**Kick-off: palletizing robot arm for the rental fleet**

Our customer rents sack-stacking cells to feed, seed and cement plants for a season at a time. Crews change, units are moved about eight times a year, and nobody on site owns measuring gear. They need a palletizing robot arm, with its own stand and a sack gripper. The controller cabinet is bought and stands apart.

**Work**
- Payload 160 kg at the flange, gripper included.
- Paper and woven sacks of 25 to 50 kg, up to 800 x 440 x 140 mm, short ones too. They arrive on a roller conveyor whose rollers can be spaced to suit.
- Sacks are set down 1,400 to 2,400 mm from the turning axis, from a pallet deck 150 mm above the floor up to a stack of 2,000 mm.
- 400 sacks an hour, with quarter turns between conveyor and pallet.
- At least 320° of swing.

**Site**
- Floor space 1,600 mm square; anchoring to concrete is allowed.
- 2,200 kg at most, complete. Trucks have forks of 150 x 50 mm that spread to 1,200 mm over their outsides.
- 400 V three-phase, 12 kW; air at 6 bar.
- Dust and splashes: IP54.
- Tool face to ISO 9409-1-160-6-M10, as the customer owns other tools.

**Safety and service**
- ISO 10218-1. The arm must come to rest even if the control fails at full speed. No sack may drop when air or power fails.
- After a move, a fitter sets the axes to zero again without instruments.

**Business**
We build 150 a year. Works cost should stay under 32,000 dollars without the controller. We have lathes, mills, welding, painting, laser cutting and saws in house. Around us are foundries for iron and light metals, forges, gear cutters, heat treaters, platers, extruders, sheet-metal pressers, and moulders of plastics and rubber.

**Design reasoning**

## What the far row and the top layer ask

The gripper's tines will hang 673 mm below the flange, and the flange 260 mm below the wrist pivot. For sacks between 150 and 2,000 mm the pivot must work from 1,083 to 2,933 mm above the floor. The middle is 2,008 mm, so I put the shoulder at 2,040: a pedestal of 1,100 mm plus 940 mm of waist.

An upper arm of 1,200 mm and a forearm of 1,300 mm, with 330 mm of offset at both shoulder and wrist, reach 2,660 mm at pallet level.

Load cases:
- 160 kg with the upper arm level: 160 x 9.81 x 1.2 = 1,880 N m at the shoulder, before the arm's own weight.
- A short 50 kg sack on two tines only, lifted at 1.5 g under a 480 N clamp: 735 + 480 = 1,215 N.
- A runaway at 85°/s into the end stops.

## Where the heavy drives sit

| Choice | Taken | Rejected, and why |
|---|---|---|
| Machine | Jointed arm | A gantry over pallets 2,400 mm to either side needs posts far outside 1,600 mm |
| Elbow drive | At the shoulder, through crank and link | Motor and reducer weigh about 100 kg; at the elbow they add 1,180 N m to J2 |
| Level flange | Two more parallelograms | A tilt motor holds 160 x 9.81 x 0.33 = 518 N m, more than the flange drive's 410 |
| Waist stop | Trailing slider | Two fixed 240 mm buffers and a 60 mm dog take 91° at radius 340, leaving 269° |
| Gripper | Fork | Suction leaks on dusty woven sacks |

That leaves four driven axes: waist J1, upper arm J2, crank and forearm J3, flange J4.

## Links that must pass the shoulder

The crank and the forearm's tail are 475 mm long. The drive link is loaded most when crank and upper arm stand 152° apart. Its lever is then 475 x sin 152° = 223 mm, and J3's peak of 11,000 N m makes 49 kN. The crank's pin stands out 45 mm to the link's middle: 2.2 kN m on 50 mm diameter is 181 MPa.

In that pose the line between the link's pins passes 223 mm from the shoulder, inside the hub's radius of 226. A straight link would hit the hub, so it is bowed. At the crown, 150 mm off the line, bending and pull give about 117 MPa. The levelling link is bowed round the far cheek's ring.

All link eyes have pairs of taper roller bearings, 50 mm bore, shimmed for preload; the elbow has 80 mm.

## Four axes, need against supply

| Axis | Needs | Rated / peak, N m |
|---|---|---|
| J1 | 4,500 in ramps, 2,890 root mean square | 3,100 / 7,800 |
| J2 | 4,490 held, worst pose (estimate) | 4,500 / 11,000 |
| J3 | 3,580 held, worst pose (estimate) | 4,500 / 11,000 |
| J4 | about 90 to turn gripper and sack (estimate) | 410 / 1,020 |

J1 to J3 share one motor, 40 N m at 2,000 rpm. Through 141:1 that is 5,640 N m and 85°/s, so the reducer sets the J2 and J3 ratings. J2 and J3 also share reducer and cover. The reducers' own bearings carry the driven joints; at the shoulder a thin ball bearing between crank and upper arm steadies both.

Arm and rotor hold about 3,100 J at 85°/s, or 2,820 kg m². At 4,500 N m a quarter turn takes 2.0 s. Two turns, four lifting or lowering moves of 0.75 s and two jaw strokes of 0.4 s make 7.8 s; 400 an hour allows 9.0.

## A hollow waist that turns once

A motor on the axis would block the cables. It stands beside it, and drives a hollow centre wheel through 20, 50 and 80 teeth, then a 35.6:1 hollow reducer. A sleeve of 88 mm bore carries eleven cables and hoses through the grease room.

A dog under the turntable pushes a slider along a 50 mm rod on the base. The slider lets the arm pass either side of the rear, so J1 has ±180°. Its buffers are rated 3,600 J against 3,100. J2 and J3 have block buffers between the cheeks, 72 mm high. At 60 mm a pair would take 1,800 J against an estimated 1,700 at J2; these take 2,200. Two more inside the upper arm keep forearm and drive link off it. At 90 mm high they would take 2,100 J against 2,000; at 105 mm they take 2,500. The taller rubber yields up to 7 mm further, but the joint limits are drawn in so that it meets the arm 10 to 15 mm sooner, and halts it no deeper.

## Holding a limp sack

Two jaws with three tines each close under the sack. The middle pair takes 608 N a tine. With the load at the very tips, 235 mm out, a 16 mm bar sees 143 N m and 355 MPa, so the tines are hardened 42CrMo4. A jaw then needs 608 x 0.205 = 125 N m. Its 80 mm cylinder at 3 bar gives 1,500 x 0.1125 = 169. Check valves trap the air if supply fails; every motor has a spring-applied brake.

## Materials and processes at 150 a year

| Pieces | Material | Process, and what it asks |
|---|---|---|
| Base | cast iron | Sand cast round one core; raised pads to machine |
| Turntable, crank, drive and levelling links, anchor | ductile iron | Sand cast; 2° draft |
| Upper arm, forearm, wrist, bell crank, front rod, shoulder covers | aluminium A356 | Sand cast, the hollow ones cored; 4 mm stock on seats |
| Pedestal, fork pockets, stop bracket | S235 | Sawn and laser-cut, welded |
| Pins, elbow shaft, stop rod, tines | 42CrMo4 | Turned, sawn or bent bar |
| Tool flange, cable sleeve, washers | C45 | Turned |
| Waist gears | 16MnCr5 | Hobbed, case-hardened, ground |
| Gripper plates, blocks and bars | 6061-T6 | Laser, saw, mill |
| Jaw shafts | stainless 304 | Turned |
| Gaskets, grommet | NBR | Laser-cut |

Most of what J2 lifts is aluminium. Iron stays near the shoulder, but for the two bowed links, which must be stiff. The cost aim rules out arms milled from solid and die-casting tools; sand patterns serve 150 sets a year.

Bought parts are motors, reducers, bearings, seals, cylinders, valves, buffers and connectors.

## Cables through a turning waist

Everything enters at one plate on the rear duct. From a clamp under the deck the harness makes a loop, which spreads the waist's twist over about 1,100 mm. J4's cables, signals and two hoses lie in slack waves inside upper arm and forearm. Each clamp there sits on a hand-hole cover, so it is closed outside the arm. Power and encoder plugs have different threads.

## Building and moving it

1. Weld the pedestal with its two fork pockets; bolt on base and waist stop.
2. Lower the turntable with its reducer, and screw it down from inside the pedestal; then add the waist's other gears, its motor and the buffers.
3. Hoist upper arm and crank between the cheeks; push in both reducers, then covers and motors.
4. Add forearm, links, wrist and front rod.
5. Bolt on the gripper by four screws reached from below, pull in the harness, close the covers, and add fork pockets and door.

Every pivot of the arm and every reducer has grease points. A 12 mm pin zeroes J1, J2 and J3, and a two-pin gauge J4. Fork pockets on the turntable lift the robot off its pedestal. Two more run through the pedestal from side to side, and lift it alone, with the robot off.

## Check against the brief

- **160 kg:** to be tested; by estimate J2 holds 4,490 of its 4,500 N m in the worst pose, so it has no reserve. Before release its load over a whole cycle, ramps included, must be worked out from the final weights; if that passes the rating, the arms must get lighter or J2's reducer bigger.
- **Sacks:** met in size, with 504 mm between the tines' uprights for a width of 440, 164 mm under the raised clamp for a height of 140, and open ends for the length; how a short one lies on two tines is to be tested.
- **Placing zone:** met for 1,400 to 2,400 mm out and 150 to 2,000 mm up; joint limits give 1,250 to 2,660 mm at pallet level, and tines up to 2,450 mm high across the zone.
- **400 an hour:** to be tested; 7.8 s worked out.
- **Swing:** met, 360° against 320°.
- **Floor space:** met, 1,400 mm square over the foot plates, of 1,600.
- **Mass:** 2,010 kg estimated, without cables and grease; to be weighed.
- **Forks:** met; all pockets are 192 x 92 mm inside. In the robot's, forks sit in their middle at 1,190 mm over the outsides, 10 mm within the trucks' limit. Without pockets of its own the pedestal, 570 kg, would have to be slung. Its posts leave 1,000 mm between them, so there the same forks go in at 900 mm over the outsides.
- **12 kW:** to be tested. J2 and J3 lifting at full speed could take (4,490 + 3,580) x 1.484 = 12.0 kW before losses, so the control must stagger moves.
- **Air:** met; the gripper needs 3 bar of the 6.
- **Coming to rest after a control failure:** missed as drawn, and to be tested once changed. J2's buffers and the pads inside the upper arm have a quarter in hand or more at 85°/s, as their loads are estimates. But a motor that still pushes at its peak uses up J1's 500 J in hand within 4°, J2's 500 J within 3° and J3's 400 J within about 2°, and a taller buffer only gives it longer to push. At the motors' top speed of 3,000 rpm the energy would be up to 2.25 times as much, more than any of these stops takes, and J4 has no stop at all. So all four axes need a cut-off that works without the control, and takes the motors' power and sets the brakes when an axis overspeeds or nears a stop, or J4 the end of its cables' slack. What senses speed and place, how far before each stop it must act and how soon the brakes bite have to be worked out. It may cost some travel, but none that the brief asks for.
- **IP54, ISO 10218-1, sack held on failure, zeroing by a fitter:** to be tested.
- **Tool face:** met, with six M10 on a 160 mm circle, a 100 mm centring bore and a 10 mm dowel hole.
- **Cost:** not shown; castings, bought parts and labour must be priced against the 32,000 dollars before release. Shared drives, sand castings and the welded pedestal serve it.

Weak spots, all still open:
- As the jaws open, the tines' tips dip about 50 mm, so a sack is let go that far above the pile. The customer must be asked whether filled paper sacks may drop so far; if not, the jaws' swing must change.
- In a full-speed stop on J2's front buffers the levelling link dips into a relief in the cheek with about 3 mm beside it. Both faces are as cast, so their tolerances must be added up, and the link narrowed if they use up the gap, as the relief leaves only 5 mm of metal under the reducer's seat.
- If J2 and J3 crash against each other, the upper arm must be inspected. A hire crew can't do that, so its walls under the pads must be thickened until such a crash leaves them sound. How thick that is, at 120 kN on either pad, has to be worked out.
- The forearm's fork roots work at an estimated ±53 MPa against about ±60 for fatigue. A crack there drops wrist and sack, so they must be thickened to work at ±40, a margin of 1.5; what both arms gain in weight must be saved elsewhere on them, as J2 can't carry it. The roots' new section, and where the weight comes off, have to be worked out.
- Thick places in turntable, upper arm, forearm and wrist may hide shrinkage, so the first castings go to ultrasound or X-ray.

The model that follows still lacks three changes: the cut-off for all four axes, the thicker walls under the pads and the thicker fork roots. I hold back its release until all three are made and the open points above are settled.

design.py (build123d, millimetres) builds the pieces and their assembly, and ends with product, the parts list, where each made piece names the folder of its shop programs. Part 1 of 6:

FILE: design.py
"""Four-axis bag palletizing robot, 160 kg, on its pedestal, with a pneumatic fork gripper."""

import math
from collections import defaultdict
from functools import cache
from itertools import cycle
from typing import NamedTuple

from build123d import *


UP, DOWN = (0, 0, 1), (0, 0, -1)
RIGHT, LEFT = (1, 0, 0), (-1, 0, 0)
BACK, FRONT = (0, 1, 0), (0, -1, 0)
LOW = (Align.CENTER, Align.CENTER, Align.MIN)
HIGH = (Align.CENTER, Align.CENTER, Align.MAX)


class Holes(NamedTuple):
    """Equal holes with their mouths at `at`; `out` points out of the metal; sink is a counterbore (d, depth)."""
    at: list
    out: tuple
    d: float
    depth: float
    kind: str = "drilled"  # or tapped, reamed
    through: bool = False
    sink: tuple = None
    countersink: float = 0
    pitch: float = 0  # of a fine thread
    point: float = 140  # the drill's angle


class Seat(NamedTuple):
    """Stepped bores, (d, depth, whether it is a fit) from the mouth inward, opened from a cored hole of d `rough`."""
    at: list
    out: tuple
    steps: tuple
    rough: float = 0


class Slot(NamedTuple):
    """A round-ended slot with a lead-in, in a face that looks up or down; it lies at `angle` from x, and its flanks fit a dowel."""
    at: list
    out: tuple
    length: float
    width: float
    depth: float
    angle: float
    through: bool


class Facing(NamedTuple):
    """A machined face: round (size is d, less a spigot of d `keep`) or square (size is w, h), under `stock` of metal."""
    at: list
    out: tuple
    size: object
    rough: float = 0
    keep: float = 0
    stock: float = 4


def polar(length, angle, origin=(0, 0)):
    return (origin[0] + length * math.cos(math.radians(angle)), origin[1] + length * math.sin(math.radians(angle)))


def ring(d, count, start=0, centre=(0, 0)):
    return [polar(d / 2, start + 360 * k / count, centre) for k in range(count)]


def post_bolts(r):
    """A group of bolts in each of the three posts of a reducer's carrier."""
    return [polar(r.carrier_circle / 2, post + r.carrier_spread * (2 * k / (r.per_post - 1) - 1)) for post in (60, 180, 300) for k in range(r.per_post)]


def corners(u, v):
    return [(i * u, j * v) for i in (-1, 1) for j in (-1, 1)]


def at_z(z, spots=((0, 0),)):
    return [(x, y, z) for x, y in spots]


def at_y(y, spots):
    return [(x, y, z) for x, z in spots]


def at_x(x, spots):
    return [(x, y, z) for y, z in spots]


# ---------------------------------------------------------------- shop standards
DRAFT = 2  # degrees, on the faces of castings that leave the sand with the pattern
STOCK = 4  # on cast faces that are machined
LEAD_IN = 1
SHEET = 3
PRESS, BALL_PRESS = 0.04, 0.02  # interference of taper bearings' rings (P7) and of ball bearings' (N7, k6)
PIN_GRIP = 0.05  # interference of pins in the ears of a fork (H7/r6)
SLIDE_PLAY = 0.02  # of a ball bearing's inner ring that must slide on its seat (g5)
PILOT_PLAY = 0.04  # of the spigots of motors and reducers (H7/h6); every seat over 100 is circle-milled, and must be gauged
DOWEL_SLOT = (14, 10.02)  # length, and width 10 F8 for a dowel ISO 2338 10 m6: it clocks a piece that a spigot or another dowel centres, and leaves their distance free
SHIM = 1  # each pair of taper bearings has a pack of shims, picked for 0.03 of preload and drawn as one ring
PITCH = {3: 0.5, 4: 0.7, 5: 0.8, 6: 1, 8: 1.25, 10: 1.5, 12: 1.75, 16: 2, 20: 2.5}
CLEAR = {3: 3.4, 4: 4.5, 5: 5.5, 6: 6.6, 8: 9, 10: 11, 12: 13.5, 16: 17.5, 20: 22}
GREASE_PLUG = (8, 1, 8)  # DIN 906: thread, pitch, length
REDUCER_NIPPLE = (10, 1, 11)  # DIN 71412 A: thread, pitch, across flats
CLAMP_HOLE = 9  # through the iron castings, for the screws that hold them on the machine's table


def dowel_slot(at, out, centre=(0, 0), depth=13, through=False):
    """The slot for a dowel that clocks a piece; it points at the spigot or dowel that centres it."""
    return Slot([at], out, *DOWEL_SLOT, depth, math.degrees(math.atan2(at[1] - centre[1], at[0] - centre[0])) % 180, through)


def hole_and_slot(spots, out, depth=13, through=False):
    """For two dowels: the first centres the piece in a reamed hole, the second clocks it in a slot."""
    return [Holes(spots[:1], out, 10, depth, "reamed", through), dowel_slot(spots[1], out, spots[0], depth, through)]


def grease_ports(at, out, depth):
    """Tapped ways into a gear room, by which air and old grease leave it."""
    return Holes(at, out, GREASE_PLUG[0], depth, "tapped", True, pitch=GREASE_PLUG[1])


def long_grease_port(at, out, depth):
    """The same through a thick wall: drilled through, and tapped at its mouth."""
    d, pitch, length = GREASE_PLUG
    return [Holes([at], out, d - pitch, depth, through=True), Holes([at], out, d, length + 4, "tapped", pitch=pitch)]


# A hand hole in the far wall of upper arm and forearm: the harness is drawn out through it, clamped on the cover
HAND_HOLE, HAND_COVER, HAND_RIM = (164, 80), (200, 104, 12), 14  # length and width; the same and the corner; thickness of the wall round it
HAND_SCREWS = corners(88, 40)


def hand_hole_features(hatch):
    """The cover's seat and threads; hatch is x, y, z of the seat, and its angle."""
    x, y, z, angle = hatch
    return [Facing([(x, y, z)], DOWN, (HAND_COVER[0] + 30, HAND_COVER[1] + 46)),
            Holes(at_z(z, [polar(v, angle + 90, polar(u, angle, (x, y))) for u, v in HAND_SCREWS]), DOWN, 6, HAND_RIM, "tapped", True)]


# ---------------------------------------------------------------- axes and pose
PEDESTAL_H = 1100
SHOULDER = (330, 940)  # J2 and J3: ahead of J1, above the mounting face
UPPER_ARM, FOREARM, TAIL = 1200, 1300, 475
BELL_REAR, BELL_FRONT = polar(355, 153), polar(500, 32)
J4_AHEAD, FLANGE_BELOW = 330, 260  # from the wrist pivot
UPPER_ARM_ANGLE, FOREARM_ANGLE = 43, -70  # from level
UPPER_ARM_RANGE, FOREARM_RANGE = (3, 132), (-117, 12)
CRANK_ANGLE = FOREARM_ANGLE + 180
LINK_WINDOW = (29, 152)  # the angles from upper arm to crank that the controller allows; the link pads stand BUFFER_GAP beyond them
ZERO_HOLE, ZERO_R = 12, 276  # one gauge pin through the near cheek's lug zeroes J3 in the crank's lug, and then J2 in the upper arm's


# ---------------------------------------------------------------- bought drives
class Motor(NamedTuple):
    frame: float
    flange: float
    finned: float  # where the finned case ends
    length: float  # where the brake housing ends
    cap: tuple  # encoder cap: d, height
    spigot: tuple  # d, height
    bolt_circle: float
    bolt: int
    shaft: tuple  # d, length
    key: tuple  # width, height, length
    o_ring: float
    plugs: tuple  # heights of the power socket and the encoder socket
    tap: int  # thread in the shaft's end
    power_socket: tuple


class Reducer(NamedTuple):
    """z = 0 is the face that the flange seats on; +z is the motor's side."""
    flange: tuple  # d, thickness
    bolt_circle: float
    bolts: int
    bolt: int
    body: float
    spigot: float  # how far the case stands above the flange
    depth: float  # down to the output face
    output: float
    carrier_circle: float
    carrier_spread: float
    carrier_bolt: int
    crank_circle: float
    wheel: float  # spur wheels
    bore: float
    pins: int
    output_o_ring: float = 0  # in the output face, where grease stands on it
    per_post: int = 3  # carrier bolts
    through_bolted: bool = False


POWER_SOCKET, WRIST_SOCKET, SIGNAL_SOCKET = (36, 2, 34), (28, 1.5, 24), (22, 1.5, 24)  # thread, pitch, height: no power plug fits an encoder
BIG_MOTOR = Motor(220, 22, 310, 385, (126, 35), (200, 4), 235, 12, (42, 70), (12, 8, 50), 204, (275, 350), 12, POWER_SOCKET)  # 220 frame
WRIST_MOTOR = Motor(130, 12, 125, 175, (84, 22), (110, 3), 145, 8, (22, 30), (6, 6, 18), 113, (105, 152), 5, WRIST_SOCKET)  # 130 frame
J1_REDUCER = Reducer((460, 22), 426, 16, 12, 380, 12, 99, 330, 270, 12, 16, 260, 98, 110, 52, 200)
ARM_REDUCER = Reducer((420, 22), 386, 16, 12, 328, 12, 99, 280, 236, 18.75, 16, 162, 130, 44, 40, per_post=4, through_bolted=True)
J4_REDUCER = Reducer((190, 12), 176, 8, 8, 140, 8, 56, 118, 80, 24, 8, 64, 50, 18, 30, 100)
J1_REDUCER_RATIO, ARM_RATIO, J4_RATIO = 35.6, 141, 81  # 85 degrees a second is the main motors' rated 2000 rpm

# ---------------------------------------------------------------- pedestal
PEDESTAL = 1240
PLATE = 25  # top and feet
TOP_HOLE = 790  # the base's bottom cover comes off through it
POST = (120, 120, 5, 10)  # width, height, wall, corner
BEAM, DOOR_RAIL = (80, 100, 4, 8), (80, 100, 6, 12)  # the rail's wall takes a thread
POST_AT = PEDESTAL / 2 - POST[0] / 2
POST_LENGTH = PEDESTAL_H - 2 * PLATE
BEAM_LENGTH = PEDESTAL - 2 * POST[0]
WALL_SET_BACK = 8
FOOT = 280
FOOT_HOLES = [(100, -30), (-30, 100)]  # for floor anchors M20
DOOR_W, DOOR_GAP = 794, 3
DOOR_H = POST_LENGTH - 2 * DOOR_GAP
JAMB_W = (BEAM_LENGTH - DOOR_W) / 2 - DOOR_GAP
DOOR_SCREWS = corners(356, POST_LENGTH / 2 - BEAM[1] / 2)
DOOR_RAIL_HOLES = Holes(at_y(-BEAM[0] / 2, [(x, 0) for x, _ in DOOR_SCREWS[::2]]), FRONT, 6, DOOR_RAIL[2], "tapped", True)

# ---------------------------------------------------------------- base
BASE_FOOT = (900, 110, 45)  # across, corner, thick
BASE_GAP = 3  # the foot's rim clears the pedestal; four pads carry it
BASE_PADS, BASE_PAD = corners(350, 350), 180
BASE_CONE = [(404, 30), (350, 152), (309, 250), (305, 378)]  # radius, height
BASE_WALL = 11
BASE_BLEND = 20  # between cone and foot
BASE_RELIEF, BASE_POCKET = 29, [(426, 100, 8), (422, 236, 12), (356, 236, 12)]  # top and outline of the eight pockets under the foot
BASE_FLOOR = (710, 10, 30)  # the ring that takes the bottom cover: bore, seat, top
BOTTOM_COVER, BOTTOM_SCREWS = 772, ring(746, 20, 9)
J1_DECK = 264  # the reducer stands on it
DECK = (224, 264)  # its underside and top as cast; it bears the arm's tipping moment, 10 kN m, at 26 MPa
DRUM_NOTCHES = (12, 60, 10)  # in the drum's upper edge: number, width, depth
DRUM_DRAINS = [Holes(at_z(J1_DECK + 8, [polar(312, a)]), (*polar(1, a), 0), 20, 34, point=118) for a in (45, 90, 135)]  # their bottoms lie under the deck, and 12 under the reducer's seal
DUCT_END = 500
FRONT_DUCT, REAR_DUCT = (320, 175), (260, 245)  # width, top
REAR_ROOM = (224, 196, 42, 115)  # width, height, corner, middle: it leaves a thick roof under the J1 stop
BASE_BOLTS = [(i * a, j * b) for a, b in ((400, 310), (310, 400)) for i, j in corners(1, 1)]
LID_SCREWS = corners(143, 72)
PLATE_SCREWS = corners(112, 106)
LID_MIDDLE, PLATE_MIDDLE = (FRONT_DUCT[1] + BASE_GAP) / 2, (REAR_DUCT[1] + BASE_GAP) / 2
GASKET = 2
BASE_SOLES = Facing(at_z(0, BASE_PADS), DOWN, BASE_PAD + 6)
BASE_COVER_SEAT = Facing(at_z(BASE_FLOOR[1]), DOWN, BOTTOM_COVER + 8, rough=BASE_FLOOR[0], stock=BASE_FLOOR[1] - BASE_GAP)
BASE_COVER_HOLES = Holes(at_z(BASE_FLOOR[1], BOTTOM_SCREWS), DOWN, 6, 13, "tapped")
BASE_DECK_UNDERSIDE = Facing(at_z(DECK[0] - 2), DOWN, 312, rough=228)
BASE_REDUCER_SEAT = Seat(at_z(J1_DECK + 5), UP, ((J1_REDUCER.output, 5, True), (120, 17, True), (106, J1_DECK + 5 - DECK[0], False)), 94)
BASE_ANCHOR_HOLES = Holes(at_z(BASE_FOOT[2], BASE_BOLTS), UP, CLEAR[20], BASE_FOOT[2], through=True, sink=(34, 12))
BASE_CARRIER_HOLES = Holes(at_z(DECK[0] - 2, post_bolts(J1_REDUCER)), DOWN, CLEAR[16], J1_DECK + 7 - DECK[0], through=True)
EARTH_ANGLE = 240
BASE_EARTH_HOLE = Holes(at_z(DECK[0] - 2, [polar(J1_REDUCER.carrier_circle / 2, EARTH_ANGLE)]), DOWN, 6, 14, "tapped")  # on bare metal
J1_DRAIN_AT = (-88, 0)  # grease goes in at the motor plate, down through gears and reducer, and out here
BASE_DRAIN = long_grease_port((*J1_DRAIN_AT, DECK[0]), DOWN, J1_DECK + 5 - DECK[0])
HARNESS_ANGLE = 120
BASE_HARNESS_HOLE = Holes(at_z(DECK[0] - 2, [polar(J1_REDUCER.carrier_circle / 2, HARNESS_ANGLE)]), DOWN, 8, 16, "tapped")  # for the harness clamp's stud
J1_ZERO_AT = (-281, 0)  # a gauge pin through the turntable's floor zeroes J1
BASE_ZERO_HOLE = Holes(at_z(BASE_CONE[-1][1], [J1_ZERO_AT]), UP, ZERO_HOLE, 14, "reamed")
BASE_LID_HOLES = Holes(at_y(-DUCT_END, [(x, LID_MIDDLE + z) for x, z in LID_SCREWS]), FRONT, 6, 14, "tapped")
BASE_PLATE_HOLES = Holes(at_x(-DUCT_END, [(y, PLATE_MIDDLE + z) for y, z in PLATE_SCREWS]), LEFT, 6, 14, "tapped")
BASE_CLAMPS = Holes(at_z(BASE_FOOT[2], corners(425, 200)), UP, CLAMP_HOLE, BASE_FOOT[2], through=True)
PEDESTAL_TOP_HOLES = Holes(at_z(PLATE, BASE_BOLTS), UP, 20, PLATE, "tapped", True)
CONNECTORS = {"Heavy connector": ((-55, 10), 110, 130), "Signal connector": ((25, 10), 83, 103)}  # sizes 24B and 16B: place, lengths of the cut-out and between the screws
CONNECTOR_W, CONNECTOR_SCREWS_APART = 36, 32
CONNECTOR_PLATE_T = 5
AIR_INLET, SPARE_INLET = (80, -30), (80, 30)
INLET_THREAD = (22, 1.5, 24)  # thread, pitch, length
BOARD = (150, 90, 1.6)
BOARD_SCREWS, BOARD_PLUG = corners(69, 39), (46, -37)
CELL_HOLDER = (-2, -10)  # its plus lead
CELL_HOLDER_HOLES = Holes(at_z(BOARD[2], [(CELL_HOLDER[0] - 26.7, CELL_HOLDER[1] + y) for y in (0, 30)]), UP, 4, BOARD[2], through=True)
STANDOFF = 10

# ---------------------------------------------------------------- J1 stop, on the rear duct
# A dog under the turntable drags the slider along a rod, so that J1 has its whole turn; 3 degrees beyond either end one of the slider's buffers meets an ear.
# The dog pushes 108 from the rod, and the slider's bushes are 220 apart: it would lock only at a friction of 1.0, and their lining has 0.2 at most.
# At full speed, reach and load arm and rotor bring 3100 J: a buffer takes that in 78 of its 84 of stroke, with 80 kN, and swells to d 136.
STOP_DOG = (315, 366, 60, 340, 10)  # inner and outer radius, width, lower end, fillet at its root
STOP_PAD = REAR_DUCT[1] + 2
STOP_FOOT = (-520, -335, 20)  # x from and to, thickness
STOP_WINDOW = (96, 105)  # in the foot, where a buffer swells and dust falls through: width, where it begins
STOP_EAR_T, STOP_BACK_T = 40, 15
STOP_SLIDER = (55, 108, 110, 60)  # behind and ahead of the rod, height, width
STOP_SLEEVE, STOP_BUSH = (66, 52, 260), (50, 55, 40)  # outside, bore, length; bore, outside, length
STOP_TRAVEL = 80
STOP_BUFFER = (110, 240)  # d, length
STOP_PLAY, STOP_GAP = 0.2, 1  # of the rod in the ears; under the slider
STOP_FLOOR, STOP_RISE = STOP_PAD + STOP_FOOT[2], 58  # the rod stands so far above the floor
STOP_AT = (-432, STOP_FLOOR + STOP_RISE)  # x and z of the rod
STOP_SPAN = STOP_SLIDER[3] + 2 * (STOP_TRAVEL + STOP_BUFFER[1])  # between the ears
STOP_ROD_END = STOP_SPAN / 2 + STOP_EAR_T - 0.5  # its washers bear on the ears
STOP_SCREWS = [(x, y) for x in (-356, -394, -432, -470) for y in (-80, 80)]
STOP_FOOT_HOLES = Holes(at_z(STOP_FOOT[2], STOP_SCREWS), UP, CLEAR[12], STOP_FOOT[2], through=True, countersink=27)
STOP_SLIDER_SEAT = Seat(at_z(STOP_SLIDER[3] / 2), UP, ((STOP_SLEEVE[0], STOP_SLIDER[3], True),))
STOP_EAR_SEAT = Seat(at_z(STOP_EAR_T / 2), UP, ((STOP_BUSH[0] + STOP_PLAY, STOP_EAR_T, False),))
STOP_ROD_HOLES = [Holes(at_z(s * STOP_ROD_END), (0, 0, s), 10, 22, "tapped") for s in (-1, 1)]
BASE_STOP_FACE = Facing(at_z(STOP_PAD, [((STOP_FOOT[1] - DUCT_END) / 2, 0)]), UP, (STOP_FOOT[1] + DUCT_END, REAR_DUCT[0] - 10))
BASE_STOP_HOLES = Holes(at_z(STOP_PAD, STOP_SCREWS), UP, 12, 23, "tapped")

# ---------------------------------------------------------------- J1 gear train
MODULE = 3
WHEEL_TEETH, IDLER_TEETH, PINION_TEETH = 80, 50, 20  # 142:1 with the reducer
BACKLASH = 0.15
TRAIN_ANGLE = -105
IDLER_AT = polar(MODULE * (WHEEL_TEETH + IDLER_TEETH) / 2, TRAIN_ANGLE)
J1_MOTOR_AT = polar(MODULE * (WHEEL_TEETH + 2 * IDLER_TEETH + PINION_TEETH) / 2, TRAIN_ANGLE)
GEAR_LEVEL, GEAR_WIDTH = 480, 32
WHEEL_SCREWS = ring(150, 6, 30)
WHEEL_HOLES = Holes(at_z(GEAR_WIDTH, WHEEL_SCREWS), UP, CLEAR[8], GEAR_WIDTH, through=True, sink=(15, 9))
SLEEVE = (100, 88, 110)  # outside, bore, collar
SLEEVE_LEVELS = (244, 512, 530, 560)  # lower end, collar from and to, upper end
SLEEVE_LAND, SLEEVE_SHANK = (95, 272), (98, 496)  # d and upper end: the wheel bearing passes over both without touching
SLEEVE_SEAT_TOP = 549
CIRCLIP = (96.5, 3, 3.15)  # DIN 471, 100: groove, thickness, width of the groove
HARNESS_R = 31  # the cables stand in a ring in the sleeve: d and angle of each
HARNESS = {"J1 power": (14, 200), "J1 encoder": (8, 167), "J2 power": (14, 96), "J2 encoder": (8, 129), "J3 power": (14, -96), "J3 encoder": (8, -129),
           "J4 power": (10, 62), "J4 encoder": (8, 34), "signals": (14, 2), "air": (12, -30), "spare air": (12, -62)}
GROMMET_T, GROMMET_SQUEEZE, GROMMET_SLIT = 10, 1.5, 0.4  # the squeeze shuts the slits
GROMMET_LEVEL = SLEEVE_LEVELS[3] - GROMMET_T - 2
BASE_BUNDLE_R, ARM_BUNDLE_R = 24, 13  # the same ring, drawn together in the base, and that of the five that go on through the arm
BASE_BUNDLE, ARM_BUNDLE = 62, 40  # bores of their clamps
CLAMP_BAND, CLAMP_BOSS = (20, 4), 14  # width and thickness with its lining; height of the tapped boss
# From its clamp under the deck the harness lies in a loop, so that the twist of J1 spreads over 1100 mm, 165 degrees a metre: places and headings
BASE_LOOP = [((95, 165, 140), (1, -0.2, -0.25)), ((205, 20, 100), (0.05, -1, -0.1)), ((125, -120, 90), (-1, -0.3, 0)), ((25, -75, 125), (-0.4, 0.8, 0.5))]

# ---------------------------------------------------------------- turntable
J1_FLANGE = J1_DECK + J1_REDUCER.depth + J1_REDUCER.flange[1]  # the reducer's flange meets the turntable
TABLE_R, TABLE_RIM = 370, (382, 438)
TABLE_FLOOR = (388, 400, 420)  # underside, top, top over the reducer
FRONT_FLOOR = 412  # its top under the cheeks and the cross wall
TABLE_WALL = 11
CHEEK_IN, CHEEK_OUT = 182, 270
CHEEK_RING = 240
CHEEK = [(76, 472, 30), (358, 592, 150), (*SHOULDER, CHEEK_RING), (172, 900, 100)]  # circles that the outline runs round
CHEEK_PANEL = [(122, 510, 24), (352, 590, 104), (432, 668, 34), (*SHOULDER, -250), (136, 718, 30)]
CHEEK_POCKET = [(88, 424, 20), (250, 424, 20), (290, 442, -20), (358, 592, 128), (492, 738, 24), (*SHOULDER, -224), (108, 830, 16)]
CHEEK_WEB = (252, 264)  # pocket floor, panel floor
CHEEK_WINDOW = (288, 537, 128, 78)  # x, z, length, height
COVER_RECESS = 438
REDUCER_SEAT = 224  # from the middle plane
CROSS_WALL = 12
# The buffers of J2 and J3 stand on a wedge-shaped bar between the cheeks, square to the ends of the hubs' notches
# At full speed and load J2 brings 1700 J with the arm's fall, and has two buffers at each end; J3 brings 700 J, and has one.
BUFFER = (80, 60, 72, 8, 44, 8)  # length, width, height, thickness of its plate, distance and thread of its screws
BUFFER_R, BUFFER_ANGLE, BUFFER_GAP = 198, 28, 3  # its face: from the shoulder, from the plumb line, and degrees beyond the range
BUFFER_Y = (-126, -41, 41)  # under the crank, and under the upper arm
CHEEK_LUG = (UPPER_ARM_RANGE[1] - 1, 32, 18, 40)  # on the near cheek, where the lugs of both crank and upper arm reach it: angle, radii at its root and round the hole, thickness
DOME = (148, 552, 527)  # radius, top, ceiling
MOTOR_PAD = ((-198, 42), (-410, -80), 567)  # x from and to, y from and to, top
PAD_T = 22
WING = ((-210, 172), 410, 550)  # x from and to, outer face, top
BRACKET_SCREWS = [(x, 420) for x in (-185, -70, 30, 145)]
ANCHOR_AT = (SHOULDER[0] + BELL_REAR[0], SHOULDER[1] + BELL_REAR[1])
ANCHOR_EAR = [(20, 850, 40), (120, 760, 30), (130, 970, 30), (20, 960, 40)]  # on the far cheek
ANCHOR_SCREWS, ANCHOR_DOWELS = [(14, 965), (66, 965), (14, 850), (62, 850)], [(10, 908), (64, 908)]
LEVER_FACE = 225  # all pins of the levelling links stand on this plane, on the far side
LINK_RELIEF = (206, 88, 710, 219)  # inside the far cheek's ring, where the levelling link dips while J2 runs into its front buffers: from the shoulder, angle, radius, floor
PAD_MIDDLE = (sum(MOTOR_PAD[0]) / 2, sum(MOTOR_PAD[1]) / 2)
PAD_SIZE = (MOTOR_PAD[0][1] - MOTOR_PAD[0][0], MOTOR_PAD[1][1] - MOTOR_PAD[1][0])
PAD_SCREWS = [(PAD_MIDDLE[0] + x, PAD_MIDDLE[1] + y) for x, y in corners(101, 146)]
PAD_DOWELS = [(-179, -160), (-78, -396)]
COVER_BOLTS = ring(ARM_REDUCER.bolt_circle, ARM_REDUCER.bolts, 11.25)
TABLE_FLANGE_FACE = Facing(at_z(J1_FLANGE), DOWN, 474, rough=364)
TABLE_REDUCER_SEAT = Seat(at_z(J1_FLANGE), DOWN, ((J1_REDUCER.body, 13, True),), 364)
TABLE_SLEEVE_SEAT = Seat(at_z(DOME[2]), DOWN, ((114, SLEEVE_LEVELS[2] - DOME[2], False), (SLEEVE[0], DOME[1] - DOME[2], True)), 88)
TABLE_CIRCLIP_FACE = Facing(at_z(SLEEVE_SEAT_TOP), UP, 122, rough=SLEEVE[0], stock=DOME[1] - SLEEVE_SEAT_TOP)
TABLE_FLANGE_HOLES = Holes(at_z(J1_FLANGE, ring(J1_REDUCER.bolt_circle, J1_REDUCER.bolts, 11.25)), DOWN, 12, 22, "tapped")
TABLE_PAD_FACE = Facing(at_z(MOTOR_PAD[2], [PAD_MIDDLE]), UP, (PAD_SIZE[0] + 2, PAD_SIZE[1] + 2))
TABLE_PAD_HOLES = [Holes(at_z(MOTOR_PAD[2], spots), UP, 10, PAD_T, "tapped", through) for spots, through in ((PAD_SCREWS[:3], True), (PAD_SCREWS[3:], False))]  # one ends in the dome
TABLE_PAD_DOWELS = Holes(at_z(MOTOR_PAD[2], PAD_DOWELS), UP, 10, 13, "reamed")
TABLE_SHOULDER_SEATS = [Seat(at_y(s * CHEEK_OUT, [SHOULDER]), (0, s, 0), ((COVER_RECESS, CHEEK_OUT - REDUCER_SEAT, False), (ARM_REDUCER.body, CHEEK_OUT - CHEEK_IN, True)), 318) for s in (-1, 1)]
TABLE_COVER_HOLES = [Holes(at_y(s * REDUCER_SEAT, [(SHOULDER[0] + x, SHOULDER[1] + z) for x, z in COVER_BOLTS]), (0, s, 0), 12, 27, "tapped") for s in (-1, 1)]
TABLE_WING_FACES = [Facing(at_y(s * WING[1], [(sum(WING[0]) / 2, 475)]), (0, s, 0), (460, 210)) for s in (-1, 1)]
TABLE_WING_HOLES = [Holes(at_y(s * WING[1], BRACKET_SCREWS), (0, s, 0), 16, 26, "tapped", True) for s in (-1, 1)]
TABLE_ANCHOR_FACE = Facing(at_y(CHEEK_OUT + 2, [(36, 908)]), BACK, (140, 200))
TABLE_ANCHOR_HOLES = Holes(at_y(CHEEK_OUT + 2, ANCHOR_SCREWS), BACK, 16, 28, "tapped")
TABLE_ANCHOR_DOWELS = Holes(at_y(CHEEK_OUT + 2, ANCHOR_DOWELS), BACK, 10, 13, "reamed")
# All drains lie outside the base's drum; four of them on both sides of the cross wall
TABLE_DRAINS = [Holes(at_z(top, spots), UP, CLAMP_HOLE, top - TABLE_FLOOR[0], through=True)
                for top, spots in ((FRONT_FLOOR, [(276, y) for y in (-162, 162)]), (TABLE_FLOOR[1], [polar(325, a) for a in range(150, 211, 15)]))]
WALL_DRAINS = Holes(at_z(TABLE_FLOOR[0], [(x, s * y) for x, y in ((310, 84), (344, 50)) for s in (-1, 1)]), DOWN, CLAMP_HOLE, FRONT_FLOOR - TABLE_FLOOR[0], through=True)
TABLE_ZERO_HOLES = [Holes(at_z(TABLE_FLOOR[1], [J1_ZERO_AT]), UP, ZERO_HOLE, TABLE_FLOOR[1] - TABLE_FLOOR[0], "reamed", True),
                    Holes(at_y(-CHEEK_IN - CHEEK_LUG[3], [polar(ZERO_R, CHEEK_LUG[0], SHOULDER)]), FRONT, ZERO_HOLE, CHEEK_LUG[3], "reamed", True)]


def buffer_seat(side, r=BUFFER_R):
    """A point (x, z) of the bar's face behind (-1) or ahead of (1) the shoulder."""
    return polar(BUFFER[2], 270 + side * (BUFFER_ANGLE - 90), polar(r, 270 + side * BUFFER_ANGLE, SHOULDER))


def buffer_way(side):
    x, z = polar(1, BUFFER_ANGLE)
    return (side * x, 0, z)


TABLE_BUFFER_HOLES = [Holes([at for y in BUFFER_Y for k in (-1, 1) for at in at_y(y + k * BUFFER[4] / 2, [buffer_seat(s)])], buffer_way(s), BUFFER[5], 20, "tapped") for s in (-1, 1)]

# J1 motor plate: z = 0 is its underside, x and y are the turntable's
MOTOR_PLATE_T = 41
J1_MOTOR_BOLTS = ring(BIG_MOTOR.bolt_circle, 4, 45, J1_MOTOR_AT)
MOTOR_PLATE_SEAT = Seat(at_z(MOTOR_PLATE_T, [J1_MOTOR_AT]), UP, ((BIG_MOTOR.spigot[0], 5, True), (90, 16, True), (76, MOTOR_PLATE_T, False)))
MOTOR_PLATE_MOTOR_HOLES = Holes(at_z(MOTOR_PLATE_T, J1_MOTOR_BOLTS), UP, 12, 26, "tapped")
MOTOR_PLATE_HOLES = Holes(at_z(MOTOR_PLATE_T, PAD_SCREWS), UP, CLEAR[10], MOTOR_PLATE_T, through=True, sink=(18, 11))
MOTOR_PLATE_NIPPLE = Holes(at_z(MOTOR_PLATE_T, [(-60, -125)]), UP, 6, MOTOR_PLATE_T, "tapped", True)
MOTOR_PLATE_VENT = grease_ports(at_z(MOTOR_PLATE_T, [(-10, -140)]), UP, MOTOR_PLATE_T)
MOTOR_PLATE_PIN_SEAT = Seat(at_z(0, [IDLER_AT]), DOWN, ((40, 7, True),))
MOTOR_PLATE_PIN_HOLE = Holes(at_z(7, [IDLER_AT]), DOWN, 10, 21, "tapped")
MOTOR_PLATE_DOWELS = hole_and_slot(at_z(0, PAD_DOWELS), DOWN)

# forklift pockets
FORK_TUBE, FORK_TUBE_LENGTH = (200, 100, 4, 8), 460
FORK_MIDDLE, FORK_LEVEL = -20, 505
PEDESTAL_POCKETS = (375, PLATE + BEAM[1] + FORK_TUBE[1] / 2, PEDESTAL - 2 * WALL_SET_BACK)  # on the pedestal's side beams: distance from its middle, level, length
BRACKET = (170, 10, 385)  # height, thickness, lower edge
GUSSET, GUSSET_AT = (180, 68, 30), 105  # length, height at the root and at the tip

# ---------------------------------------------------------------- shoulder cover, in its reducer's coordinates
COVER_FLANGE = (216, ARM_REDUCER.flange[1], 50)  # radius, from, to
COVER_DISC = (172, 74)
COVER_PAD = (232, 96)
COVER_SEAT_FACE = Facing(at_z(COVER_FLANGE[1]), DOWN, 444, rough=300)
COVER_SPIGOT_SEAT = Seat(at_z(COVER_FLANGE[1]), DOWN, ((ARM_REDUCER.body, 13, True),), 300)
COVER_MOTOR_FACE = Facing(at_z(COVER_PAD[1]), UP, (COVER_PAD[0] + 10, COVER_PAD[0] + 10))
COVER_MOTOR_SEAT = Seat(at_z(COVER_PAD[1]), UP, ((BIG_MOTOR.spigot[0], 5, True), (80, 14, True), (70, 24, False)), 58)
COVER_MOTOR_HOLES = Holes(at_z(COVER_PAD[1], ring(BIG_MOTOR.bolt_circle, 4, 45)), UP, 12, 26, "tapped")
COVER_HOLES = Holes(at_z(COVER_FLANGE[2], COVER_BOLTS), UP, CLEAR[12], COVER_FLANGE[2] - COVER_FLANGE[1], through=True, sink=(26, 15.5))
COVER_WASHER = (13, 24, 2.5)  # hardened, so that the heads don't sink into the aluminium
# Grease goes in at the hub of crank or upper arm, through the output flange, past discs and bearings, and out at the cover:
# by the lower plug to flush, by the upper one to fill. A relief valve keeps pressure off the input seal.
COVER_VALVE = Holes(at_z(COVER_DISC[1], [polar(140, 110)]), UP, 6, 26, "tapped", True)
COVER_PORTS = grease_ports(at_z(COVER_DISC[1], ring(280, 2, -90)), UP, 26)
GREASE_WAY = (124, 260, 7, 10)  # through the output flange, between two posts: radius, angle, d, bore of its O-ring

# ---------------------------------------------------------------- pivots
# The links are drawn with x from pin to pin and z across the arm: z = 0 is the arm's middle plane, +z the near side.
EYE_R, EYE_W = 67, 80
EYE_GAP = 5  # between an eye and its lever
# Taper roller bearings: bore, outside, width, widths of the outer and the inner ring, roller, number of rollers,
# angle of the outer raceway and of the rollers, height of the apex, distance from there to the rollers.
LINK_BEARING = (50, 90, 21.75, 17, 20, 9.4, 20, 15.996, 14.12, -127.99, 143.474)  # 30210
ELBOW_BEARING = (80, 125, 29, 22, 29, 10.5, 26, 15.75, 14.3, -190, 210)  # 32016
LINK_SEAL, ELBOW_SEAL = (70, 90, 10), (95, 125, 12)
SLEEVE_SEAL, INPUT_SEAL = (SLEEVE_LAND[0], 120, 12), (60, 80, 8)
END_COVER = (100, 10)
SEAL_GAP = 2
BEARING_BACK = EYE_W / 2 - LINK_SEAL[2] - SEAL_GAP  # the inner rings' backs, from the eye's middle
PIN_SPIGOT, CRANK_PIN_SPIGOT = 25, 48
FORK_FACE = 95
ELBOW_BOSS_R, ELBOW_W = 88, 160
ELBOW_NEAR, ELBOW_FAR = 150, -136
ELBOW_BACK = ELBOW_W / 2 - ELBOW_SEAL[2] - SEAL_GAP
CAP_D, CAP_T = 116, 8
FORK_BORE, ELBOW_BORE = 72, 100  # in the ears; the seals' lands are smaller, and pass them
ELBOW_FLANGE = 136
FORK_SCREWS, ELBOW_SCREWS = ring(94, 6), ring(119, 6)  # they hold each pin to the far ear
HEAD_GAP = 0.5  # the near head stands off its ear, so that nothing strains the fork or the bearings
LOCKNUT = (75, 98, 13)  # KM 15, M75 x 2


def eye_seats(spots, capped=(), width=EYE_W, bearing=LINK_BEARING, seal=LINK_SEAL):
    """Both faces and bores of eyes; capped names the (spot, side) that take an end cover.
    In a link's eye the bore between the bearings is finished from the first side, and locates the second."""
    deep, shoulder, out = seal[2] + SEAL_GAP + bearing[2], bearing[1] - 12, []
    for side in (1, -1):
        out.append(Facing(at_z(side * width / 2, spots), (0, 0, side), bearing[1] + 58, rough=shoulder - 8))
        for spot in spots:
            steps = [(*END_COVER, True)] * ((spot, side) in capped) + [(bearing[1] - PRESS, deep, True)]
            steps += [(shoulder, width - deep + 1, True)] * (side > 0) if width == EYE_W else [(shoulder, width / 2 + 1, False)]
            out.append(Seat(at_z(side * width / 2, [spot]), (0, 0, side), tuple(steps), shoulder - 8))
    return out


def pin_seats(spots, z, side, spigot=PIN_SPIGOT, thread=26):
    """Face, bore and thread for link pins that stand on a lever."""
    out = (0, 0, side)
    return [Facing(at_z(z, spots), out, 150), Seat(at_z(z, spots), out, ((LINK_BEARING[0], spigot, True),)), Holes(at_z(z - side * spigot, spots), out, 12, thread, "tapped")]


def nipple_holes(spots, angles, r=EYE_R, bearing=LINK_BEARING):
    """Two grease ways from the rim of each eye to the room between its bearings: for a nipple, and for a relief valve."""
    return [Holes(at_z(0, [polar(r, a, spot)]), (*polar(1, a), 0), 6, r - bearing[1] / 2 + 7, "tapped", True) for spot, pair in zip(spots, angles) for a in pair]


# ---------------------------------------------------------------- crank
OUTPUT_FACE = REDUCER_SEAT - ARM_REDUCER.depth
CARRIER_BOLTS = post_bolts(ARM_REDUCER)  # they carry 21 kN m by friction, against the drive's peak of 11
CARRIER_DOWEL_R = ARM_REDUCER.carrier_circle / 2  # the spigot centres each hub; one dowel clocks it, in the one way that joins the grease ways
CARRIER_DOWEL = Holes([(CARRIER_DOWEL_R, 0, -ARM_REDUCER.depth)], DOWN, 10, 13, "reamed")
SUPPORT_BEARING = (150, 190, 20)
SUPPORT_Z, SUPPORT_FLOAT = EYE_W / 2 + EYE_GAP, 0.5  # the reducers locate arm and crank: the bearing's inner ring slides on the crank, and stands 0.5 off the shoulder behind it
CRANK_Z = (84, 116, OUTPUT_FACE + 4)  # far face, parting, near face
CRANK_PIN_FACE = EYE_W / 2 + EYE_GAP
HUB_R, HUB_NOTCH_R = 226, 164  # the ends of the notch meet the buffers
STOP_MARGIN = BUFFER_ANGLE + BUFFER_GAP
CRANK_NOTCH = (270 - FOREARM_RANGE[1] - 180 - STOP_MARGIN, 270 - FOREARM_RANGE[0] - 180 + STOP_MARGIN)
CRANK_ARM = [(TAIL, 0, 73), (110, 128, 70)]  # it leaves the hub off centre
CRANK_ROOT = 25  # blend between the arm and the hub's rim
CRANK_POCKET = (GREASE_WAY[1] + 18, 325)  # in the hub's far side: the angles of its ends, clear of the grease way and of the arm's root
CRANK_LUG = (-22, 300, 72, 96)  # for zeroing: angle, reach, width, and its far face, which passes over the upper arm's lug
CRANK_HORN = (54, 60, 168)  # at each end of the notch, as wide as a buffer: radial size, length, near face
CRANK_CLAMPS = Holes(at_z(CRANK_Z[2], [polar(205, a) for a in (-90, -55, -5, 20)]), UP, CLAMP_HOLE, CRANK_Z[2] - CRANK_Z[0], through=True)


def grease_inlet(side, rim, level):
    """From a nipple in a hub's rim to the way through the output flange, on the near (1) or the far (-1) side."""
    (r, angle, d, _), (thread, pitch, _) = GREASE_WAY, REDUCER_NIPPLE
    angle = angle if side > 0 else 180 - angle
    mouth, out = at_z(side * level, [polar(rim, angle)]), (*polar(1, angle), 0)
    return [Holes(at_z(side * OUTPUT_FACE, [polar(r, angle)]), (0, 0, side), d, OUTPUT_FACE - level), Holes(mouth, out, thread - pitch, rim - r + 3, point=118),
            Holes(mouth, out, thread, 10, "tapped", pitch=pitch)]


CRANK_INLET = grease_inlet(1, HUB_R, 108)
CRANK_SLOT = dowel_slot((CARRIER_DOWEL_R, 0, OUTPUT_FACE), UP)
CRANK_FEATURES = [
    Seat(at_z(CRANK_Z[2]), UP, ((ARM_REDUCER.output, 4, True),), 104),
    Holes(at_z(OUTPUT_FACE, CARRIER_BOLTS), UP, 16, OUTPUT_FACE - CRANK_Z[0], "tapped", True),
    Holes(at_z(CRANK_Z[2], [polar(ZERO_R, CRANK_LUG[0])]), UP, ZERO_HOLE, CRANK_Z[2] - CRANK_LUG[3], "reamed", True),
    Facing(at_z(SUPPORT_Z), DOWN, 172, rough=104),
    Facing(at_z(SUPPORT_Z + SUPPORT_BEARING[2] + SUPPORT_FLOAT), DOWN, 200, keep=SUPPORT_BEARING[0] - SLIDE_PLAY, stock=SUPPORT_BEARING[2] + SUPPORT_FLOAT),
    *pin_seats([(TAIL, 0)], CRANK_PIN_FACE, -1, CRANK_PIN_SPIGOT, 22), CRANK_SLOT, CRANK_CLAMPS]

# ---------------------------------------------------------------- upper arm: rows of x, lower edge, upper edge, half width, corner
UPPER_ARM_ROWS = [(110, -168, 91, 75, 18), (230, -180, 92, 75, 18), (460, -185, 94, 75, 18), (590, -182, 95, 77, 18), (700, -174, 97, 101, 18),
                  (800, -164, 100, 130, 18), (850, -157, 101, 135, 16), (1000, -130, 100, 135, 14), (UPPER_ARM, -80, 80, 135, 12)]
ARM_WALL = 11
UPPER_ARM_FACE = 75
UPPER_ARM_BOSS_R = ARM_REDUCER.output / 2 + 16  # toward the J2 reducer
SUPPORT_DEPTH = UPPER_ARM_FACE + 2 - SUPPORT_Z
UPPER_ARM_NOTCH = (270 - UPPER_ARM_RANGE[1] - STOP_MARGIN, 270 - UPPER_ARM_RANGE[0] + STOP_MARGIN)
ELBOW_GAP = [(712, -168, 20), (1330, -150, 30), (1330, 160, 30), (945, 160, 30), (780, -110, -30)]  # between the ears
HUB_SLOT = [(10, 0, 70), (10, 250, 40), (-250, 200, 40), (-250, -140, 40)]  # for the harness
HUB_SLOT_CORNER = 20  # at both its ends, where the hub's rim carries the arm
UPPER_ARM_HATCH = (345, -45, ARM_WALL - UPPER_ARM_FACE - HAND_RIM, 0)
# If J2 and J3 close up too far, the forearm meets one link pad; if they part too far, the drive link's upper eye meets the other. With both axes at full speed
# against each other that is 2000 J, 35 of stroke and 120 kN. The pads stand on a block inside the arm, which cross walls tie to all four sides
LINK_PAD = (80, 100, 105, 8, 50, 8)  # as BUFFER, with a striker plate on top; its first size lies across the arm, and passes between the ears of the forearm's tail
FOREARM_STRIKE = (400, 130, 30)  # the thick place in the forearm's underside: x, length, thickness
FOLDED, STRETCHED = LINK_WINDOW[0] - BUFFER_GAP, LINK_WINDOW[1] + BUFFER_GAP
LINK_PAD_SEATS = [(polar(LINK_PAD[2], FOLDED + 90, polar(-FOREARM_STRIKE[0], FOLDED, (UPPER_ARM, 0))), FOLDED - 90),
                  (polar(LINK_PAD[2] + EYE_R, -90, polar(TAIL, STRETCHED, (UPPER_ARM, 0))), 90)]  # place, and the way that it faces
PAD_WALLS = [[(670, 88), (702, 20), (831, 20), (855, 91)], [(672, -167), (742, -94), (839, -52)], [(764, 20), (792, -72)]]  # their middle lines
PAD_SHELF = (680, 849, 60, 16, 58)  # along each side wall under the well: x from and to, y, thickness, half the width between the two
FORK_ROOT = {700: 8, 800: 6}  # at these rows the side walls are so much thicker
PAD_TUNNEL = (775, -28, 12, 68, 200)  # through the block, for the harness and its plugs: x, y, angle, d, length
TAIL_WELL = [(750, 154, 85), (775, 154, 85)]  # the forearm's tail dips into it
UPPER_ARM_SLACK = [(160, 30, 0)], [(465, 45, 10), (605, -105, -10)], [(965, 40, 50)]  # the harness lies in waves, which pay out as shoulder and elbow turn: before the clamp, before and after the tunnel
UPPER_ARM_LUG = (ZERO_R, 0, 64, 90)  # x, y, width, top: for zeroing
LIFTING_PAD = (995, 106, 62, 44, 122)  # on the near ear: x, y, length, width, top
NAME_PAD = [(352 + x, -43 + y, 4) for x, y in ((0, -82), (25, -52), (25, 52), (0, 82), (-25, 52), (-25, -52))]
CLAMP_RING = (230, 180, 8)
CLAMP_RING_SCREWS = ring(210, 6, 30)

UPPER_ARM_FEATURES = [
    Seat(at_z(-OUTPUT_FACE - 4), DOWN, ((ARM_REDUCER.output, 4, True),), 104),
    Holes(at_z(-OUTPUT_FACE, [(-x, y) for x, y in CARRIER_BOLTS]), DOWN, 16, 44, "tapped"),
    Seat(at_z(UPPER_ARM_FACE + 2), UP, ((CLAMP_RING[0] + 2, SUPPORT_DEPTH - SUPPORT_BEARING[2], False), (SUPPORT_BEARING[1] - BALL_PRESS, SUPPORT_DEPTH, True), (176, SUPPORT_DEPTH + 4, False)), 150),
    Holes(at_z(SUPPORT_Z + SUPPORT_BEARING[2], CLAMP_RING_SCREWS), UP, 6, 14, "tapped"),
    Holes(at_z(UPPER_ARM_LUG[3], [UPPER_ARM_LUG[:2]]), UP, ZERO_HOLE, 14, "reamed"),
    Facing(at_z(ELBOW_NEAR, [(UPPER_ARM, 0)]), UP, 184, rough=88),
    Seat(at_z(ELBOW_NEAR, [(UPPER_ARM, 0)]), UP, ((130, 20, True), (ELBOW_BORE, ELBOW_NEAR - ELBOW_W / 2 - EYE_GAP, True)), 88),
    Facing(at_z(ELBOW_FAR - 2, [(UPPER_ARM, 0)]), DOWN, 184, rough=88),
    Seat(at_z(ELBOW_FAR - 2, [(UPPER_ARM, 0)]), DOWN, ((ELBOW_FLANGE + 4, 2, False), (ELBOW_BORE, 2 - ELBOW_FAR - ELBOW_W / 2 - EYE_GAP, True)), 88)]
UPPER_ARM_SLOT = dowel_slot((-CARRIER_DOWEL_R, 0, -OUTPUT_FACE), DOWN)
UPPER_ARM_INLET = grease_inlet(-1, UPPER_ARM_BOSS_R - 0.5, 100)
UPPER_ARM_PAD_HOLES = [Holes([(*spot, s * LINK_PAD[4] / 2) for s in (-1, 1)], (*polar(1, facing), 0), LINK_PAD[5], 20, "tapped") for spot, facing in LINK_PAD_SEATS]
UPPER_ARM_FITTINGS = [UPPER_ARM_SLOT, Holes(at_z(ELBOW_FAR, [(UPPER_ARM + x, y) for x, y in ELBOW_SCREWS]), DOWN, 6, 15, "tapped"),
                      *hand_hole_features(UPPER_ARM_HATCH), *UPPER_ARM_PAD_HOLES, *UPPER_ARM_INLET]
CLAMP_RING_HOLES = Holes(at_z(CLAMP_RING[2], CLAMP_RING_SCREWS), UP, CLEAR[6], CLAMP_RING[2], through=True, countersink=13.5)

# ---------------------------------------------------------------- forearm: x = 0 is the elbow
FOREARM_ROWS = [(-TAIL, -72, 74, 80, 12), (-415, -46, 118, 80, 14), (-350, -6, 156, 80, 16), (-250, 0, 207, 80, 16), (-140, 0, 234, 80, 16), (0, 0, 243, 80, 16), (120, 0, 234, 80, 16),
                (240, 0, 212, 80, 16), (310, 0, 199, 71, 16), (440, -1, 180, 70, 16), (660, -13, 155, 70, 16), (1050, -40, 108, 70, 14), (1220, -51, 85, 70, 12), (FOREARM, -54, 60, 70, 12)]
FOREARM_WALL = 10
TAIL_BOSS_R, WRIST_BOSS_R = 80, 69
TAIL_GAP = [(-600, -130, 30), (-350, -130, 30), (-420, 190, 30), (-600, 190, 30)]
WRIST_GAP = [(1170, -130, 30), (1420, -130, 30), (1420, 150, 30), (1170, 150, 30)]
WRIST_GAP_CORNER = 30  # at the roots of the ears, which bend to and fro as J1 starts and stops
FOREARM_PANEL = [(447, 88, 63), (1180, 20, 42)]
PANEL_DEPTH = 4
FOREARM_WINDOWS = [[(82, 131, 27), (138, 125, 27)], [(612, 74, 33), (702, 62, 33)]]
HARNESS_HOLE = (175, 130, 84)  # in the underside by the elbow: x, length, width
FOREARM_HATCH = (657, 68, FOREARM_WALL + 2 - FOREARM_ROWS[-1][3] - HAND_RIM, -8)  # behind the lower window
FOREARM_SLACK = [(330, 150, 0), (510, 42, 0)], [(790, 14, 32), (920, 86, -32), (1055, -4, 32)]  # and these as elbow and wrist turn: before and after the clamp
WRIST_LUG = (1284, -70, 20)  # x, y, radius: the forearm is lashed by its hole for transport
FORK_PINS, FORK_BORE_ROUGH = [(-TAIL, 0), (FOREARM, 0)], 60
FOREARM_FEATURES = [
    *eye_seats([(0, 0)], width=ELBOW_W + 4, bearing=ELBOW_BEARING, seal=(*ELBOW_SEAL[:2], ELBOW_SEAL[2] + 2)),
    *[Facing(at_z(s * FORK_FACE, FORK_PINS), (0, 0, s), 166, rough=FORK_BORE_ROUGH) for s in (1, -1)],
    *[Seat(at_z(s * FORK_FACE, FORK_PINS), (0, 0, s), ((FORK_BORE, FORK_FACE - CRANK_PIN_FACE, True),), FORK_BORE_ROUGH) for s in (1, -1)],
    Holes(at_z(-FORK_FACE, [(u + x, v + y) for u, v in FORK_PINS for x, y in FORK_SCREWS]), DOWN, 6, 15, "tapped"), *hand_hole_features(FOREARM_HATCH),
    *nipple_holes([(0, 0)], [(-120, -60)], ELBOW_BOSS_R - 2, ELBOW_BEARING),
    Holes(at_z(76, [(WRIST_LUG[0], WRIST_LUG[1] - 6)]), UP, 8, 12)]

# ---------------------------------------------------------------- links and bell crank; z = 0 is each one's own middle
LINK_ENDS, ROD_ENDS = [(0, 0), (UPPER_ARM, 0)], [(0, 0), (FOREARM, 0)]
DRIVE_BOW = ((52, 195), (-24, 106), 32)  # outer edge at the pins and at the crown; inner edge; half width
LEVEL_BOW = ((46, 172, 35), (-22, 108, -12), 36)  # at the lower pin, at the crown, at the upper pin
LEVEL_SECTION = (11, 31)  # an I, so that the bow gives little under its 6 kN: flange, depth of the panels
LEVEL_CROWN = 410
ROD = (27, 36, 22)  # half depth in the middle and near the eyes, half width
ROD_SHOULDER = (92, 92, 31)  # squared, under the upper eye: reach, depth, half width
ROD_PANELS, ROD_PANEL_W = [(385, 630), (680, 925), (975, 1190)], 26
LINK_RIM, LINK_PANEL_DEPTH = 13, 12
DRIVE_LINK_RIBS, LINK_RIB_W = (420, 780), 10  # across its panels
DRIVE_LINK_CLAMPS = Holes(at_z(DRIVE_BOW[2], [(170, 80), (600, 150), (1030, 80)]), UP, CLAMP_HOLE, 2 * DRIVE_BOW[2], through=True)
DRIVE_LINK_FEATURES = [*eye_seats(LINK_ENDS, [(LINK_ENDS[0], -1)]), *nipple_holes(LINK_ENDS, [(135, 215), (45, -35)]), DRIVE_LINK_CLAMPS]
LEVEL_LINK_FEATURES = [*eye_seats(LINK_ENDS, [(end, 1) for end in LINK_ENDS]), *nipple_holes(LINK_ENDS, [(180, -90), (-130, 0)])]
ROD_FEATURES = [*eye_seats(ROD_ENDS, [(end, 1) for end in ROD_ENDS]), *nipple_holes(ROD_ENDS, [(-90, 90)] * 2)]
BELL_HALF = 20  # of its arms; the hub is an eye
BELL_CRANK = [(0, 0, 62), (130, -10, -45), (*BELL_FRONT, 56), (0, 520, -320), (*BELL_REAR, 56), (-150, 5, -80)]
BELL_PIN_FACE = EYE_W / 2
BELL_FEATURES = [*eye_seats([(0, 0)], [((0, 0), -1)]), *nipple_holes([(0, 0)], [(-120, -60)]), *pin_seats([BELL_REAR, BELL_FRONT], BELL_PIN_FACE, 1)]

# anchor of the levelling link: the origin is on its pin, z = 0 is the face that meets the cheek
ANCHOR_T, ANCHOR_BOSS = 30, CHEEK_OUT + 2 - LEVER_FACE
ANCHOR_OUTLINE = [(0, 0, 58), (-4, -255, 26), (52, -255, 26), (58, -130, 24)]
ANCHOR_FEATURES = [
    Facing(at_z(0, [(24, -190)]), UP, (130, 200)), *pin_seats([(0, 0)], ANCHOR_BOSS, 1),
    *hole_and_slot(at_z(0, [(x - ANCHOR_AT[0], z - ANCHOR_AT[1]) for x, z in ANCHOR_DOWELS]), UP),
    Holes(at_z(-ANCHOR_T, [(x - ANCHOR_AT[0], z - ANCHOR_AT[1]) for x, z in ANCHOR_SCREWS]), DOWN, CLEAR[16], ANCHOR_T, through=True, sink=(27, 4))]

# ---------------------------------------------------------------- wrist: the origin is its pivot, y is up
WRIST_EYE_R = 65
BOWL = (130, 117, -10)  # outside, inside, rim
J4_MOTOR_LEVEL, WRIST_SOLE = -85, -116
J4_FLANGE = WRIST_SOLE - J4_REDUCER.flange[1]
WRIST_ARM_ROWS = [(0, -58, 52, 38, 10), (70, -82, 42, 39, 10), (135, -99, 27, 45, 10), (215, -110, -6, 66, 10), (260, -110, -16, 86, 10)]
WRIST_ROOM_ROWS = [(96, -40, 10, 19, 8), (135, -74, 8, 24, 8), (205, -80, -20, 40, 8), (235, -78, -24, 44, 8)]  # cored from the bowl
WRIST_FRAME = [(88, -58, 18), (230, -96, 18), (440, -94, 20), (*BELL_FRONT, 50), (230, 175, -70), (84, 40, 18)]
WRIST_WINDOW = [(112, 1, 10), (262, 9, 18), (262, 56, 20), (112, 20, 10)]
WRIST_FRAME_Z = (-255, -LEVER_FACE - 4)
WRIST_GROOVES, WRIST_GROOVE = [((100, 43), (244, 89)), ((302, 134), (356, 222))], (8, 5)  # beside the bead of the frame's upper edge: ends; width, depth
# The front rod pulls with 4.5 kN at most. A hollow tower takes that down from its pin, and a box of two cells on to bowl and arm.
WRIST_BOX = [(112, -54, 14), (250, -82, 14), (428, -82, 14), (428, -44, 14), (112, -44, 14)]
WRIST_CELLS = [[(117, -49, 8), (251, -77, 8), (286, -77, 8), (286, -49, 8)], [(313, -77, 8), (423, -77, 8), (423, -49, 8), (313, -49, 8)]]  # open to the far side
WRIST_TOWER = [(-34, 290, 418, -112), (205, 364, 456, -232)]  # rows of y, x from and to, near face
WRIST_TOWER_POCKET = [(318, -20, 10), (397, -20, 10), (420, 130, 10), (364, 130, 10)]
WRIST_WALL, WRIST_ROOT, TOWER_CORNER = 11, 8, 30
WRIST_LEDGE = (238, -20, 52, 20, -283)  # under the window, for the signal cable's clip: x, y, width, thickness, end
BOWL_SEAM = (-106, 3)  # the step round the bowl's foot: y, depth
HOSE_CLAMP = (30, 53, 26, 29, 12)  # twin clamp: length, width, height, distance and d of the hoses
HOSE_LOOP = [(462, 30), (497, 186), (589, 307), (753, 373), (916, 308), (988, 160), (983, -31), (864, -195), (673, -272)]  # slack for J4
WRIST_INLET = (116, 66, 44)  # in the top of the arm, for the harness: x, length, width
# The signal cable is clipped to wrist and gripper at the same angle about J4. The bight between is 1600 long; a whole turn either way takes up 1300 at most
CABLE_CLIP = (14, 12, 2.3, 14, 1.6)  # DIN 3016: bore, width, band with its lining, from the cable to the screw, both legs
WRIST_CLIP_HOLE = Holes([(WRIST_LEDGE[0] + 4, WRIST_LEDGE[1] + WRIST_LEDGE[3] / 2, WRIST_LEDGE[4] + 12)], BACK, 5, 13, "tapped")
BIGHT = [(262, 12, -400), (340, 58, -620), (385, 2, -810), (395, -120, -872), (385, -242, -810), (330, -287, -600), (245, -284, -330)]
CONDUIT = [(50, 118, 0), (104, 102, 100), (155, -10, 120), (185, -130, 50)]  # from the gripper's clip over its top plate
HOSE_PAD = (J4_AHEAD, -56, BOWL[0] + 4, 25)  # x, y, top, angle of the hoses
J4_SCREWS = ring(J4_REDUCER.bolt_circle, J4_REDUCER.bolts, 22.5)
WRIST_DRAINS = Holes(at_y(-30, [(x, z) for x in (140, 200, 260) for z in (-150, -205)]), BACK, CLAMP_HOLE, 68, through=True)  # through the box
BOWL_DRAIN = Holes(at_y(WRIST_SOLE, [polar(111, 12, (J4_AHEAD, 0))]), FRONT, 5, J4_MOTOR_LEVEL - WRIST_SOLE, through=True)
J4_ROOM = 100  # d of the room over the reducer's spur wheels
WRIST_VENT = long_grease_port((J4_AHEAD + BOWL[0], -98, 0), RIGHT, BOWL[0] - J4_ROOM / 2)  # grease goes in at the skirt, up through the reducer, and out here
SPARE_HOSE_END = (625, 375, 90, 50)  # x, y, z, angle
HOSE_COUPLING = (20, 130)
WRIST_FEATURES = [
    WRIST_DRAINS, BOWL_DRAIN,
    *eye_seats([(0, 0)]), *nipple_holes([(0, 0)], [(-130, 160)], WRIST_EYE_R), *pin_seats([BELL_FRONT], -LEVER_FACE, 1), WRIST_CLIP_HOLE,
    Holes([HOSE_PAD[:3]], UP, 6, HOSE_PAD[2] - BOWL[1], "tapped", True),
    Facing([(J4_AHEAD, WRIST_SOLE, 0)], FRONT, 236, rough=J4_ROOM),
    Seat([(J4_AHEAD, WRIST_SOLE, 0)], FRONT, ((J4_REDUCER.body, 9, True),), J4_ROOM),
    Facing([(J4_AHEAD, J4_MOTOR_LEVEL, 0)], BACK, 214, rough=J4_ROOM),
    Seat([(J4_AHEAD, J4_MOTOR_LEVEL, 0)], BACK, ((WRIST_MOTOR.spigot[0], 4, True),), J4_ROOM),
    Holes(at_y(J4_MOTOR_LEVEL, ring(WRIST_MOTOR.bolt_circle, 4, 45, (J4_AHEAD, 0))), BACK, 8, 15, "tapped"),
    Holes(at_y(J4_MOTOR_LEVEL, [(J4_AHEAD + x, z) for x, z in J4_SCREWS]), BACK, CLEAR[8], J4_MOTOR_LEVEL - WRIST_SOLE, through=True, sink=(15, 9))]
